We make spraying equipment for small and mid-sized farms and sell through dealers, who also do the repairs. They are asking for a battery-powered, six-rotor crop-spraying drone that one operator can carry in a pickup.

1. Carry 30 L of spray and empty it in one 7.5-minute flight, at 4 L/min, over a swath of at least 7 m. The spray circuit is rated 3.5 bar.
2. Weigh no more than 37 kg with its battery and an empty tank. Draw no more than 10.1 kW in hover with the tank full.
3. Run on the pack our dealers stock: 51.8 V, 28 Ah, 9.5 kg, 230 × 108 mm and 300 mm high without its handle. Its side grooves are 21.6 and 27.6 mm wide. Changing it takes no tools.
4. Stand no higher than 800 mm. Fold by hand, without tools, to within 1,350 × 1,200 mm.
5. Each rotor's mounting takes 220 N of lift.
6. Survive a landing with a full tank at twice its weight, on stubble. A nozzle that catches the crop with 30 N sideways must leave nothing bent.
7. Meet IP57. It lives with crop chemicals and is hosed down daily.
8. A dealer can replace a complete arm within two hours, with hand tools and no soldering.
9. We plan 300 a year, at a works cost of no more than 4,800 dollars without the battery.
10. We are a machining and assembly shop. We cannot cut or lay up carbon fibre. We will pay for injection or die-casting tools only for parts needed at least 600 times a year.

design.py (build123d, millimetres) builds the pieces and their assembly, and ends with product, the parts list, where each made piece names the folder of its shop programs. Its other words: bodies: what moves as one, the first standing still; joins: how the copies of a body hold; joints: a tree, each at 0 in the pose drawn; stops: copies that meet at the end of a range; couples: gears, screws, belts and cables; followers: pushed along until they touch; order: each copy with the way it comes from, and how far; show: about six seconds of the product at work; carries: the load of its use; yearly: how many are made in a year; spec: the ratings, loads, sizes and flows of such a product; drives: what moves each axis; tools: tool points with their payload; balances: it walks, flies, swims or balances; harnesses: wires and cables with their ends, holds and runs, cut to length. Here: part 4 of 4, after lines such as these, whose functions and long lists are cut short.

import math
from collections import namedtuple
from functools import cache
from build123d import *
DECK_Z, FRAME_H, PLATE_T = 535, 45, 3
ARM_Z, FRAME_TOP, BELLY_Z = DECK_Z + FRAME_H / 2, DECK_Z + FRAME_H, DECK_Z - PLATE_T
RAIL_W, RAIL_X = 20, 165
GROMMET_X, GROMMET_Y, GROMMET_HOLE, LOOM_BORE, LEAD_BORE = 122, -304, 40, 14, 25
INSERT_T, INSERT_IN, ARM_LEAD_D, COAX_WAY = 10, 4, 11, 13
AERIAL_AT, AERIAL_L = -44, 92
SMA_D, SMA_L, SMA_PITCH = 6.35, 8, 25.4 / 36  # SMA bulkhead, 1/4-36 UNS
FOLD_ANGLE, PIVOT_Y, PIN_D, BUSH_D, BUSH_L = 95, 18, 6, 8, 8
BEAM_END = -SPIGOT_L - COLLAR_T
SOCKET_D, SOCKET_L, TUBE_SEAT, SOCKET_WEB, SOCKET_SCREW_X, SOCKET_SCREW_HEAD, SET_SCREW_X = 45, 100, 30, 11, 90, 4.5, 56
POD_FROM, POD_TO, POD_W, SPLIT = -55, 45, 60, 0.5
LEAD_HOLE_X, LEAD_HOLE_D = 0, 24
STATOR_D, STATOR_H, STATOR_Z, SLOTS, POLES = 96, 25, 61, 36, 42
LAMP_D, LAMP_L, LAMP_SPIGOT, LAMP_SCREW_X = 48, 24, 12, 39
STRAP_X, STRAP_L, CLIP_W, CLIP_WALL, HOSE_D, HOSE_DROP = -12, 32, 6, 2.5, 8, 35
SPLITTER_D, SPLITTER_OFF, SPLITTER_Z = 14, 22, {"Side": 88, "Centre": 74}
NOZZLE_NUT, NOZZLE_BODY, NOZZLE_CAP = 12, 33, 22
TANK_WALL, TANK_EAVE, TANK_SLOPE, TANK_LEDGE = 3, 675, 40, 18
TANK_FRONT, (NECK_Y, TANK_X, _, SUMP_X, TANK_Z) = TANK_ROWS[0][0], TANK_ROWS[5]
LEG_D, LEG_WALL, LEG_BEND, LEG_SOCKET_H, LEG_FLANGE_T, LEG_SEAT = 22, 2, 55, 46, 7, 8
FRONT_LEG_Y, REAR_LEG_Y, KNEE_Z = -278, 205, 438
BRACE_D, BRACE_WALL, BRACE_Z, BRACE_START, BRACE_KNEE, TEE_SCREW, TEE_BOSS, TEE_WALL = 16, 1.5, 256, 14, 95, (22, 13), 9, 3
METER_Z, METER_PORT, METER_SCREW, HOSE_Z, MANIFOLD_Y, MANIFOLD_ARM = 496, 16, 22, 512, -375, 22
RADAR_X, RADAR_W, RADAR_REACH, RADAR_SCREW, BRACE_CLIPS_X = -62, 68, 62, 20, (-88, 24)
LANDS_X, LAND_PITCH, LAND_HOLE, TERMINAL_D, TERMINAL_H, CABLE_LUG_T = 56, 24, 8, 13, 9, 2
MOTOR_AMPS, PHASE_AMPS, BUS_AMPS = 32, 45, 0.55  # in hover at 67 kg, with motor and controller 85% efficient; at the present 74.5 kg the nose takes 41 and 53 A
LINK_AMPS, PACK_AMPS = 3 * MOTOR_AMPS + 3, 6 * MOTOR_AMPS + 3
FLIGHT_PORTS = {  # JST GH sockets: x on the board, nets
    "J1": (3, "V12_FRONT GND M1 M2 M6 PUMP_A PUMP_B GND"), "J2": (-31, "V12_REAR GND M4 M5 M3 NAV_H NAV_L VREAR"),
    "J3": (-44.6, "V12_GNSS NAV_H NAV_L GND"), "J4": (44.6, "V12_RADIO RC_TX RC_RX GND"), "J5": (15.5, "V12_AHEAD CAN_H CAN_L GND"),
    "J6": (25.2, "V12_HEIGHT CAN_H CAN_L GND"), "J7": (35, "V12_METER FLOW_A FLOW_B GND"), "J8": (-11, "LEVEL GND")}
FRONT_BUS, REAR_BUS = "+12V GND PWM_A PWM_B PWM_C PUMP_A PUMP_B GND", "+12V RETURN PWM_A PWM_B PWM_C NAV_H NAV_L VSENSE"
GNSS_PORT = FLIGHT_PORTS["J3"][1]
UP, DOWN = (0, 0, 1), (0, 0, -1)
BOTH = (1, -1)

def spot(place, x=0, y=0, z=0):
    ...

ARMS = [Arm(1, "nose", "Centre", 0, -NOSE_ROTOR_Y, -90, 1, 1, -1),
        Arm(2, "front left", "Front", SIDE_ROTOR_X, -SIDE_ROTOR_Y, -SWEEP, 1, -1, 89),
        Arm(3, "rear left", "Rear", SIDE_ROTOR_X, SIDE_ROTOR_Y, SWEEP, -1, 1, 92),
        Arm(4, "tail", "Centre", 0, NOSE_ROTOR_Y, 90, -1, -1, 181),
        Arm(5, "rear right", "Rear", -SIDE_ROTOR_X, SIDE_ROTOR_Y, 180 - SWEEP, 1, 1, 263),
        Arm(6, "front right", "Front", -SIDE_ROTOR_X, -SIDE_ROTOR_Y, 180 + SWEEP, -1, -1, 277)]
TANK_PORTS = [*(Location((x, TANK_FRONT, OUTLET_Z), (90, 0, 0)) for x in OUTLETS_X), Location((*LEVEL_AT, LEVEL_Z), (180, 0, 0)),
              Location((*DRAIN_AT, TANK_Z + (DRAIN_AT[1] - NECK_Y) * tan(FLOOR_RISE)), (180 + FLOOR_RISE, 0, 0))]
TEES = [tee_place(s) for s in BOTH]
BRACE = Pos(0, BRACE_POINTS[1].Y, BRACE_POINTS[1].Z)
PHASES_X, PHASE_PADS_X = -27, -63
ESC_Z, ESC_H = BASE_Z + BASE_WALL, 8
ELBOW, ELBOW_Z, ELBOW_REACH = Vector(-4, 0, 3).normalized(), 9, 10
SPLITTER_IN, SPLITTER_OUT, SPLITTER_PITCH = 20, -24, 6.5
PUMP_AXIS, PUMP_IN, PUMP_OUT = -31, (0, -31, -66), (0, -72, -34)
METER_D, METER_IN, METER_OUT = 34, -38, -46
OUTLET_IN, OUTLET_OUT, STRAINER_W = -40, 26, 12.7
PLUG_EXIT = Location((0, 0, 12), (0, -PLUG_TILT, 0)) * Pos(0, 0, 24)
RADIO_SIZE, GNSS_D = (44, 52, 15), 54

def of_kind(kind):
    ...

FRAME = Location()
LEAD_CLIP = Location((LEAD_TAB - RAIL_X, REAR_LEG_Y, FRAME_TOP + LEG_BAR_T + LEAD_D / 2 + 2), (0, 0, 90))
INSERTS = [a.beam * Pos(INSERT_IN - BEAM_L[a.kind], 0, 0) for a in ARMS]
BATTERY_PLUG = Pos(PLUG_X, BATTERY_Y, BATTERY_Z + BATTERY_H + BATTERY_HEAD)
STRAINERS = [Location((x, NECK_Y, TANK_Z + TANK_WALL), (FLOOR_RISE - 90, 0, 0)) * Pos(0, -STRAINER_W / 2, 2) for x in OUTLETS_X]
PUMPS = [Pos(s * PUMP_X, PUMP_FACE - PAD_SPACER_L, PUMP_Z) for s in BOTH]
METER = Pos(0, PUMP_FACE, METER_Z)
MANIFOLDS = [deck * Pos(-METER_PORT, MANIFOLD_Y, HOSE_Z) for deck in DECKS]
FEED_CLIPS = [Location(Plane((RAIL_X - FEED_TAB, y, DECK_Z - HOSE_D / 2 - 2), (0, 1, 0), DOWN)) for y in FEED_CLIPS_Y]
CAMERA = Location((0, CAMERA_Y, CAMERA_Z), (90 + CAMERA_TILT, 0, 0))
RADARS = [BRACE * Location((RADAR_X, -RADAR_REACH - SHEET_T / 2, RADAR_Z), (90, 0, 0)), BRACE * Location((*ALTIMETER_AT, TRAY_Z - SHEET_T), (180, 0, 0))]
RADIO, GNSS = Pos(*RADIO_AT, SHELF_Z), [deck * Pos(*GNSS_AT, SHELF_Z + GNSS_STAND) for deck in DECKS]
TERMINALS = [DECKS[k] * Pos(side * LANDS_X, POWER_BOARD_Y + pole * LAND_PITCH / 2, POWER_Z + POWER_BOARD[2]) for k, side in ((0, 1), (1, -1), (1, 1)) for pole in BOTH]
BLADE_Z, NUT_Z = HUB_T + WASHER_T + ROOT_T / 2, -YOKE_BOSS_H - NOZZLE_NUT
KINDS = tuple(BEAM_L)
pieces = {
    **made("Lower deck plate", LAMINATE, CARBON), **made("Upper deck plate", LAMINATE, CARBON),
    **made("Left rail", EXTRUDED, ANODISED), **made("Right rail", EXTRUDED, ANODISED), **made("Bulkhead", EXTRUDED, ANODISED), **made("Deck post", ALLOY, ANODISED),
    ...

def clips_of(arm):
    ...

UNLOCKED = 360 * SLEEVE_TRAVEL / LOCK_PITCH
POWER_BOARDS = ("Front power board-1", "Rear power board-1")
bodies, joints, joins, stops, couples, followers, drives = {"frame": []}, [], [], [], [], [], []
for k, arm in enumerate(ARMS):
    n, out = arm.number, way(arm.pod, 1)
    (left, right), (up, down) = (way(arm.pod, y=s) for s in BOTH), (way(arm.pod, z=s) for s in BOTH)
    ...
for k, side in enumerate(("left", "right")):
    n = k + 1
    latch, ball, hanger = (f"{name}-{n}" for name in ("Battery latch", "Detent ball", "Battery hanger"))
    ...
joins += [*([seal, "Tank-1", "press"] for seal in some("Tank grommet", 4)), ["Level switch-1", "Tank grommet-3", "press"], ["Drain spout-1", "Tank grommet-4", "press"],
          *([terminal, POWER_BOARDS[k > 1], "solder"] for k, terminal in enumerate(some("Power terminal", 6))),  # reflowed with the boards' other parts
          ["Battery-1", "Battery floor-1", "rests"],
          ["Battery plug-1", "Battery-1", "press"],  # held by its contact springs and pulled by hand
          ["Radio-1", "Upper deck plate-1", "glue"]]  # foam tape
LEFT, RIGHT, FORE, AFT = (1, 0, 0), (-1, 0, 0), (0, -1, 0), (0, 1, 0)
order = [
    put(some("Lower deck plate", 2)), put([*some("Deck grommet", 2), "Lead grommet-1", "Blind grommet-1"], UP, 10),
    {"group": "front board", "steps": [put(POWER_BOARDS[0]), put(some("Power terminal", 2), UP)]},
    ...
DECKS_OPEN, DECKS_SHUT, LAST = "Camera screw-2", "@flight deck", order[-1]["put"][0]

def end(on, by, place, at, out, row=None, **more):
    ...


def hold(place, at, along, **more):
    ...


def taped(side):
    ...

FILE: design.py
def via(place, *points):
    return [spot(place, *p) for p in points]


def power(deck, ref, **more):
    return {"board": POWER_BOARDS[deck], "ref": ref, **more}


def flight(ref, **more):
    return {"board": "Flight controller board-1", "ref": ref, "keyed": "labelled sleeve", **more}


def harness(name, after, ends, runs, holds=None, **conductors):
    """Runs list their ends, holds and leading points; the free lengths between them come from CUT."""
    lengths, laid = iter(CUT.get(name, ())), []
    for run in runs:
        first, *rest = run["via"] if isinstance(run, dict) else run
        full = [first, next(lengths, 0)]
        for k, item in enumerate(rest, 1):
            full += [item, next(lengths, 0)] if isinstance(item, str) and k < len(rest) else [item]
        laid.append(run | {"via": full} if isinstance(run, dict) else full)
    harnesses.append({"name": name, "after": after, "ends": ends, "holds": holds or {}, "runs": laid, **conductors})


def hose(name, d, inlet, outlet, *route, after=LAST, kind="PU", **holds):
    harness(name, after, {"in": inlet, "out": outlet}, [["in", *route, "out"]], holds,
            cables=[{"kind": f"white {kind} hose {d}x{HOSE_BORE[d]}", "d": d, "from": "in", "to": "out"}])


def lugs(name, k, out, **more):
    """Crimped ring lugs on the k-th pair of terminals."""
    return {f"{name} {pole}": end(f"Power terminal-{2 * k + i + 1}", "ring M6", FRAME, spot(TERMINALS[2 * k + i], z=TERMINAL_H), out, UP, **more)
            for i, pole in enumerate(("plus", "minus"))}


def signals(ref, other, amps, far=None, pins=None):
    """The wires of a flight controller's socket, or of the rear GNSS socket, pin for pin unless the far pins are given."""
    nets = (FLIGHT_PORTS[ref][1] if ref in FLIGHT_PORTS else GNSS_PORT).split()
    return [[net if net == there else f"{net}>{there}", f"{ref}.{pin}", f"{other}.{pins[pin - 1] if pins else pin}",
             "AWG26 silicone " + ("black" if net == "GND" else COLOURS[pin - 1]), amps if pin == 1 or net == "GND" else 0.01]
            for pin, (net, there) in enumerate(zip(nets, far.split() if far else nets), 1)]


def signal_cable(kind, d, ref, other, amps, far=None):
    """The same connections as the cores of one jacketed cable."""
    cores = [[net, str(pin), str(pin), wire.split()[-1], load] for pin, (net, _, _, wire, load) in enumerate(signals(ref, other, amps, far), 1)]
    return [{"kind": kind, "d": d, "from": ref, "to": other, "cores": cores}]


BUS_CABLE, SENSOR_CABLE = ("8x0.14 twisted-pair cable", 4.9), ("4x0.14 twisted cable", 3.9)
HOSE_BORE, COLOURS = {12: 8, 8: 5, 6: 4}, ("red", "white", "yellow", "green", "blue", "orange", "violet", "grey")
POLES = (("VBAT", "plus", "red"), ("GND", "minus", "black"))
OUTWARD, INWARD, ACROSS = LEFT, RIGHT, AFT
ARM_LEADS = ((38, 70, 650), (115, 105, 815), (115, 145, 815))
ARM_HOSES = {1: (392, 120), 2: (512, 231, 200), 3: (408, 266, 235), 4: (392, 120), 5: (452, 266, 235), 6: (480, 231, 200)}
CUT = {"Battery lead": (220, 265, 235, 70, 70, 140), "Power link": (64, 47, 0, 64, 47), "Front bus": (105,), "Rear bus": (1060,), "Radio lead": (30,),
       "Front GNSS lead": (105,), "Rear GNSS lead": (140,), "Camera lead": (245, 115), "Camera supply": (250, 115), "Flow meter lead": (265,),
       "Left aerial cable": (310,), "Right aerial cable": (405,), "Left pump lead": (175,), "Right pump lead": (250,),
       "Left pick-up hose": (116,), "Right pick-up hose": (116,), "Left suction hose": (140,), "Right suction hose": (190,),
       "Left pressure hose": (215,), "Right pressure hose": (215,), "Front feed hose": (28,), "Rear feed hose": (345, 301, 360),
       "Leg loom": (70, 80, 50, 230, 175, 125, 100, 90, 230)}
harnesses = []

for arm in ARMS:
    n, title = arm.number, arm.name.capitalize()
    k, slot = next((k, row.index(n)) for k, row in enumerate(((1, 2, 6), (4, 5, 3))) if n in row)
    side, insert, esc = (0, 1, -1)[slot], INSERTS[n - 1], f"Speed controller-{n}"
    CUT |= {f"{title} arm lead": ARM_LEADS[slot], f"{title} motor phases": (50,), f"{title} lamp lead": (70,), f"{title} arm hose": ARM_HOSES[n],
            f"{title} nozzle hose 1": (235 if side else 128,), f"{title} nozzle hose 2": (140 if side else 128,)}
    lands = {"1": (LEAD_HOLE_X, 3.3), "2": (LEAD_HOLE_X, -3.3), "3": (LEAD_HOLE_X - 4.5, 0.8), "4": (LEAD_HOLE_X - 4.5, -0.8)}
    harness(f"{title} arm lead", f"@pod {n}",
            {"power": power(k, f"J{3 + slot}", keyed="arm number on a sleeve", fitted_in_place=True), "signal": power(k, f"J{6 + slot}", keyed="arm number on a sleeve"),
             "esc": end(esc, "lead", arm.pod, (LEAD_HOLE_X - 1, 0, ESC_Z), DOWN, pins={pin: spot(arm.pod, *at, ESC_Z) for pin, at in lands.items()})},
            [["power", "root"], ["signal", "root"],
             {"via": ["root", *via(arm.hinge, (BEAM_END, 0, 0), (0, 0, 0), (SOCKET_L, 0, 0)), *via(arm.pod, (-30, 0, -8)), "esc"], "cover": "braid"}],
            {"root": hold(insert, (INSERT_T / 2, 0, 0), OUTWARD, by=f"Lead insert-{n}")},
            wires=[["GND", "power.1", "esc.1", "8 mm2 silicone black", MOTOR_AMPS], ["VBAT", "power.2", "esc.2", "8 mm2 silicone red", MOTOR_AMPS],
                   [f"PWM_{'ABC'[slot]}", "signal.1", "esc.3", "AWG26 silicone white", 0.01], ["GND>OPTO", "signal.2", "esc.4", "AWG26 silicone black", 0.01]])
    harness(f"{title} motor phases", f"Motor carrier-{n}",
            {"esc": end(esc, "solder", arm.pod, (PHASE_PADS_X, 0, ESC_Z + ESC_H), OUTWARD, ACROSS, pitch=6),
             "motor": end(f"Motor windings-{n}", "lead", arm.pod, (PHASES_X, 0, STATOR_Z - 4), DOWN, ACROSS, pitch=6)}, [["esc", "motor"]],
            wires=[[phase, f"esc.{pin}", f"motor.{pin}", f"AWG10 silicone {colour}", PHASE_AMPS]
                   for pin, (phase, colour) in enumerate(zip("UVW", ("blue", "yellow", "orange")), 1)])
    harness(f"{title} lamp lead", f"@pod {n}",
            {"esc": end(esc, "lead", arm.pod, (LEAD_HOLE_X + 8.5, 0, ESC_Z), DOWN, ACROSS, pitch=1.5),
             "lamp": end(f"Lamp body-{n}", "JST GH 2", arm.pod, (POD_TO - LAMP_SPIGOT, 0, 0), INWARD, ACROSS)}, [["esc", "lamp"]],
            wires=[["LAMP", "esc.1", "lamp.1", "AWG26 silicone red", 0.17], ["GND", "esc.2", "lamp.2", "AWG26 silicone black", 0.17]])

    splitter, branch = arm.splitter * Pos(SPLITTER_OFF, 0, 0), Vector(side, abs(side) - 1, 0)
    clips = {f"clip {i}": hold(place, (0, 0, -HOSE_DROP), OUTWARD, by=clip) for i, (clip, place) in enumerate(zip(clips_of(arm), arm.clips), 1)}
    hose(f"{title} arm hose", HOSE_D, end(f"Manifold-{k + 1}", "fitting", MANIFOLDS[k], branch * MANIFOLD_ARM, branch),
         end(f"Splitter-{n}", "fitting", splitter, (0, 0, SPLITTER_IN), UP), *clips, **clips)
    for i, nozzle in enumerate(arm.nozzles):
        outlet = min(((0, s * SPLITTER_PITCH, SPLITTER_OUT) for s in BOTH), key=lambda at: math.dist(spot(splitter, *at), spot(nozzle)))
        hose(f"{title} nozzle hose {i + 1}", 6, end(f"Splitter-{n}", "fitting", splitter, outlet, DOWN),
             end(f"Nozzle inlet-{2 * n - 1 + i}", "fitting", nozzle, Vector(0, 0, ELBOW_Z) + ELBOW * ELBOW_REACH, ELBOW))

harness("Battery lead", DECKS_OPEN,
        {"plug": end("Battery-1", "SB175", BATTERY_PLUG * PLUG_EXIT, (0, 0, 0), UP, AFT, drawn="Battery plug-1", amps=250, after="Battery plug-1"),
         "data": end("Battery plug-1", "lead", BATTERY_PLUG * PLUG_EXIT, (6.5, 0, 0), UP, AFT, pitch=1.5, after="Battery plug-1"),
         "can": power(1, "J10", keyed="labelled sleeve"), **lugs("board", 2, RIGHT, mm2=50)},
        [{"via": ["plug", (-145, 116, 700), (-180, 125, 650), "clip"], "cover": "braid"}, {"via": ["data", (-150, 108, 716), (-192, 112, 655), "clip"], "cover": "twisted"},
         {"via": ["clip", (-194, 258, 560), (-186, 285, 510), (-150, 302, 492), "grommet"], "cover": "braid"},
         ["grommet", "board plus"], ["grommet", "board minus"], {"via": ["grommet", (-90, 304, 574), "can"], "cover": "twisted"}],
        {"clip": hold(LEAD_CLIP, (0, 0, 0), OUTWARD, by="Lead clip-1"), "grommet": hold(FRAME, (-GROMMET_X, -GROMMET_Y, BELLY_Z - 4), UP)},
        wires=[*([net, f"plug.{pin}", f"board {pole}.1", f"50 mm2 silicone {colour}", PACK_AMPS] for pin, (net, pole, colour) in enumerate(POLES, 1)),
               ["NAV_H", "data.1", "can.1", "AWG26 silicone white", 0.01], ["NAV_L", "data.2", "can.2", "AWG26 silicone yellow", 0.01]])
LINK_WAY = [(135, 363, ARM_Z), (RAIL_X, 350, ARM_Z), (RAIL_X, 300, ARM_Z)]
harness("Power link", DECKS_OPEN, lugs("rear", 1, (4, 3, 0)) | lugs("front", 0, (4, -3, 0)),
        [*([f"rear {pole}", "rear"] for _, pole, _ in POLES),
         {"via": ["rear", *LINK_WAY, *((x, -y, z) for x, y, z in reversed(LINK_WAY)), "front"], "cover": "braid", "dressed": True, "in": "Left rail-1"},
         *(["front", f"front {pole}"] for _, pole, _ in POLES)],
        {name: hold(FRAME, (105, s * 345, ARM_Z), (4 * s, 3, 0)) for name, s in zip(("rear", "front"), BOTH)},
        wires=[[net, f"rear {pole}.1", f"front {pole}.1", f"AWG4 silicone {colour}", LINK_AMPS] for net, pole, colour in POLES])
harness("Front bus", DECKS_OPEN, {"J1": flight("J1", after=DECKS_SHUT), "board": power(0, "J9")},
        [{"via": ["J1", (6, -358, 586), (14, -338, 571), "board"], "cover": "braid"}], wires=signals("J1", "board", BUS_AMPS, FRONT_BUS))
harness("Rear bus", DECKS_OPEN, {"J2": flight("J2", after=DECKS_SHUT), "board": power(1, "J9")},
        [["J2", (-50, -356, 587), (-95, -362, 572), (-145, -360, 566), (-RAIL_X, -330, 563), (-RAIL_X, 0, ARM_Z), (-RAIL_X, 330, 563), (-140, 362, 566),
          (-70, 345, 571), (-30, 322, 572), "board"]], cables=signal_cable(*BUS_CABLE, "J2", "board", BUS_AMPS, REAR_BUS))
harness("Front GNSS lead", "GNSS screw-1", {"J3": flight("J3"), "gnss": end("GNSS receiver-1", "lead", GNSS[0], (-12, 16, 0), DOWN, LEFT, pitch=1.25)},
        [["J3", (-72, -330, 600), "gnss"]], cables=signal_cable(*SENSOR_CABLE, "J3", "gnss", 0.08))
harness("Rear GNSS lead", "@rear deck", {"J11": power(1, "J11"), "gnss": end("GNSS receiver-2", "lead", GNSS[1], (-12, 16, 0), DOWN, LEFT, pitch=1.25)},
        [["J11", (25, 350, 574), "gnss"]], cables=signal_cable(*SENSOR_CABLE, "J11", "gnss", 0.08))
harness("Radio lead", "Radio-1", {"J4": flight("J4"), "radio": end("Radio-1", "JST GH 4", RADIO, (-RADIO_SIZE[0] / 2, 0, 10), RIGHT, AFT)},
        [["J4", "radio"]], wires=signals("J4", "radio", 0.33))
harness("Camera lead", DECKS_OPEN,
        {"radio": end("Radio-1", "JST GH 5", RADIO, (12, -RADIO_SIZE[1] / 2, 8), FORE, LEFT, after=DECKS_SHUT),
         "camera": end("Camera-1", "lead", CAMERA, (34, 0, -14), DOWN)},
        [["radio", (100, -352, 592), (72, -362, 580), (85, -340, 568), (GROMMET_X - 1, GROMMET_Y - 4, 545), (GROMMET_X - 3, GROMMET_Y - 8, 520), "tape", "camera"]],
        taped(1), cables=[{"kind": "screened camera cable", "d": 2.6, "from": "radio", "to": "camera", "amps": 0.02}])
harness("Camera supply", DECKS_OPEN,
        {"board": power(0, "J12", keyed="labelled sleeve"), "camera": end("Camera-1", "lead", CAMERA, (-34, 0, -14), DOWN, LEFT, pitch=1.25)},
        [{"via": ["board", (-40, -300, 570), (-100, -312, 566), (3 - GROMMET_X, GROMMET_Y - 3, 545), (4 - GROMMET_X, GROMMET_Y - 8, 520), "tape", "camera"],
          "cover": "sleeve"}], taped(-1),
        wires=[["V12_CAMERA", "board.1", "camera.1", "AWG26 silicone red", 0.5], ["GND", "board.2", "camera.2", "AWG26 silicone black", 0.5]])
harness("Flow meter lead", DECKS_OPEN, {"J7": flight("J7", after=DECKS_SHUT), "meter": end("Flow meter-1", "lead", METER, (33, -METER_D / 2, 16), LEFT, UP, pitch=1.25)},
        [["J7", (42, -352, 584), (60, -335, 570), (105, -294, 566), (GROMMET_X - 3, GROMMET_Y + 3, DECK_Z), (90, -296, 514), "meter"]],
        cables=signal_cable(*SENSOR_CABLE, "J7", "meter", 0.08))

for k, (s, side) in enumerate(zip(BOTH, ("Left", "Right"))):
    n, letter, beam = k + 1, "AB"[k], of_kind("Front")[k].beam
    harness(f"{side} aerial cable", DECKS_OPEN,
            {"radio": end("Radio-1", "U.FL", RADIO, (-4 - 10 * k, 6 - RADIO_SIZE[1] / 2, RADIO_SIZE[2]), UP, exit=FORE,
                          after=DECKS_SHUT, keyed="either aerial fits either socket"),
             "aerial": end(f"Aerial-{n}", "lead", beam, (AERIAL_AT, 0, SMA_L - FRAME_H / 2), UP)},
            [["radio", (80, -366, 586), (55 - 35 * k, -378, 572), (s * 75, -398, 570),
              *via(INSERTS[(1, 5)[k]], (-5, 0, COAX_WAY), (INSERT_T + 5, 0, COAX_WAY)), *via(beam, (AERIAL_AT - 30, 12, 0)), "aerial"]],
            cables=[{"kind": "coax", "d": 1.4, "from": "radio", "to": "aerial"}])
    harness(f"{side} pump lead", DECKS_OPEN,
            {"board": power(0, f"J{10 + k}", keyed="labelled sleeve", fitted_in_place=True),
             "pump": end(f"Pump motor-{n}", "lead", PUMPS[k], (s * 14, PUMP_AXIS, 60), UP, AFT, pitch=2.2)},
            [["board", (s * 70, -286, 572), (s * (GROMMET_X + 2), GROMMET_Y + 6, 560), (s * (GROMMET_X + 2), GROMMET_Y + 3, DECK_Z), "pump"]],
            wires=[[net, f"board.{pin}", f"pump.{pin}", f"AWG20 silicone {colour}", amps]
                   for pin, net, colour, amps in ((1, f"VPUMP_{letter}", "red", 1.2), (2, "GND", "black", 1.2), (3, f"PUMP_{letter}", "white", 0.01))])
    # Strainer, hose and outlet are pushed together on the bench, and fed in through the grommet as one
    hose(f"{side} pick-up hose", 12, end(f"Foot strainer-{2 - k}", "lead", STRAINERS[1 - k], (0, 0, 0), DOWN),
         end(f"Tank outlet-{2 - k}", "lead", TANK_PORTS[1 - k], (0, 0, OUTLET_IN), DOWN), after="Tank outlet-1", kind="silicone")
    hose(f"{side} suction hose", 12, end(f"Tank outlet-{2 - k}", "fitting", TANK_PORTS[1 - k], (0, 0, OUTLET_OUT), UP),
         end(f"Pump head-{n}", "fitting", PUMPS[k], PUMP_IN, DOWN), (20 + s * 58, -316, 296 + s * 8))
    hose(f"{side} pressure hose", HOSE_D, end(f"Pump head-{n}", "fitting", PUMPS[k], PUMP_OUT, FORE),
         end("Flow meter-1", "fitting", METER, (s * METER_PORT, -METER_D / 2, METER_IN), DOWN), (s * 60, -394, 404), (s * 20, -345, 406))

FEEDS = [(end("Flow meter-1", "fitting", METER, (-s * METER_PORT, METER_OUT, HOSE_Z - METER_Z), FORE),
          end(f"Manifold-{k + 1}", "fitting", MANIFOLDS[k], (0, MANIFOLD_ARM, 0), AFT)) for k, s in enumerate(BOTH)]
# This short hose goes into the meter first; the manifold is slid onto it and then screwed to the deck
hose("Front feed hose", HOSE_D, *FEEDS[0], after="Manifold-1")
hose("Rear feed hose", HOSE_D, *FEEDS[1], (55, -362, HOSE_Z), (140, -358, HOSE_Z), (194, FRONT_LEG_Y, 518), "front", "rear",
     (196, REAR_LEG_Y, HOSE_Z), (130, 285, HOSE_Z), (55, 305, HOSE_Z),
     **{name: hold(FEED_CLIPS[k], (0, 0, 0), OUTWARD, by=f"Feed clip-{k + 1}") for k, name in enumerate(("front", "rear"))})

# The radars' and the level switch's wires are tied down the right front leg and along the brace
harness("Leg loom", DECKS_OPEN,
        {**{ref: flight(ref, after=DECKS_SHUT) for ref in ("J5", "J6", "J8")},
         "ahead": end("Radar-1", "lead", RADARS[0], (0, 24, 0), DOWN, LEFT, pitch=1.25),
         "ground": end("Radar-2", "lead", RADARS[1], (-20, -RADAR_W / 2, 7), FORE, LEFT, pitch=1.25),
         "level": end("Level switch-1", "M8 3", TANK_PORTS[2], (0, 9, 20), AFT, LEFT, after="@tank")},
        [["J5", "top"], ["J6", "top"], ["J8", "top"],
         {"via": ["top", (-60, -368, 570), (-110, -335, 562), (-GROMMET_X - 3, GROMMET_Y - 2, DECK_Z), "hip", "knee", "brace"], "cover": "braid"},
         {"via": ["brace", "ahead"], "cover": "twisted"}, {"via": ["brace", "ground"], "cover": "twisted"}, {"via": ["brace", "level"], "cover": "sleeve"}],
        {"top": hold(FRAME, (-28, -372, 590), (-3, 0, -1)), "hip": hold(FRAME, (-RAIL_X, FRONT_LEG_Y - LEG_D / 2 - 3, KNEE_Z + 30), DOWN, tie="Right landing loop-1"),
         "knee": hold(TEES[1], (LEG_D / 2 + 3, -70, 0), AFT, tie="Right landing loop-1"), "brace": hold(BRACE, (-108, 0, BRACE_D / 2 + 3), LEFT, tie="Leg brace-1")},
        wires=signals("J5", "ahead", 0.17) + signals("J6", "ground", 0.17) + signals("J8", "level", 0.01, pins=(1, 3)))  # M8 to IEC 61076-2-104


def spraying(turns):
    """Neighbouring rotors turn opposite ways, and stop where their blades can be laid back along the arm."""
    rotors = {f"rotor {a.number}": 360 * turns * a.hand + math.remainder(90 - a.spin + 20 * a.side * (a.kind == "Front"), 360) for a in ARMS}
    return rotors | {"left pump": 360 * turns, "right pump": 360 * turns}


def each(joint, value, kinds=KINDS):
    return {joint.format(a.number): value for a in ARMS if a.kind in kinds}


product = {
    "name": "Agricultural spraying hexacopter, 30 L",
    "yearly": 300,
    "pieces": pieces, "bodies": bodies, "joins": joins, "joints": joints, "stops": stops, "couples": couples, "followers": followers, "drives": drives,
    "order": order, "harnesses": harnesses,
    "balances": True,
    "tools": [{"on": "Tank-1", "at": [0, NECK_Y, (TANK_Z + TANK_EAVE) / 2], "payload_kg": 30}],
    "carries": [{"on": ["Tank-1"], "newtons": 300}],
    "spec": {"size": [None, None, 800], "grams": 37000, "volts": 51.8, "watts": 10100, "ip": 57, "run_hours": 0.125,
             "loads": [{"on": f"Pod saddle-{n}", "newtons": 220, "way": UP} for n in (1, 2, 3)],  # peak lift on each kind of arm
             "flows": [{"of": "water", "bar": 3.5, "in": spot(port, z=-30), "out": spot(arm.nozzles[0], z=NUT_Z - NOZZLE_BODY - 10)}
                       for port, arm in zip(TANK_PORTS, (ARMS[0], ARMS[3]))]},
    "show": [{"move": spraying(4), "light": True, "seconds": 3.5, "steady": True},
             {"move": each("blade {}a", 90) | each("blade {}b", -90) | each("lock {}.turn", UNLOCKED), "seconds": 1},
             {"move": each("fold {}", FOLD_ANGLE, ("Rear",)), "seconds": 0.7},
             {"move": each("fold {}", 85, ("Front",)), "seconds": 0.7},
             {"move": each("fold {}", 85, ("Centre",)), "seconds": 0.7}],
}
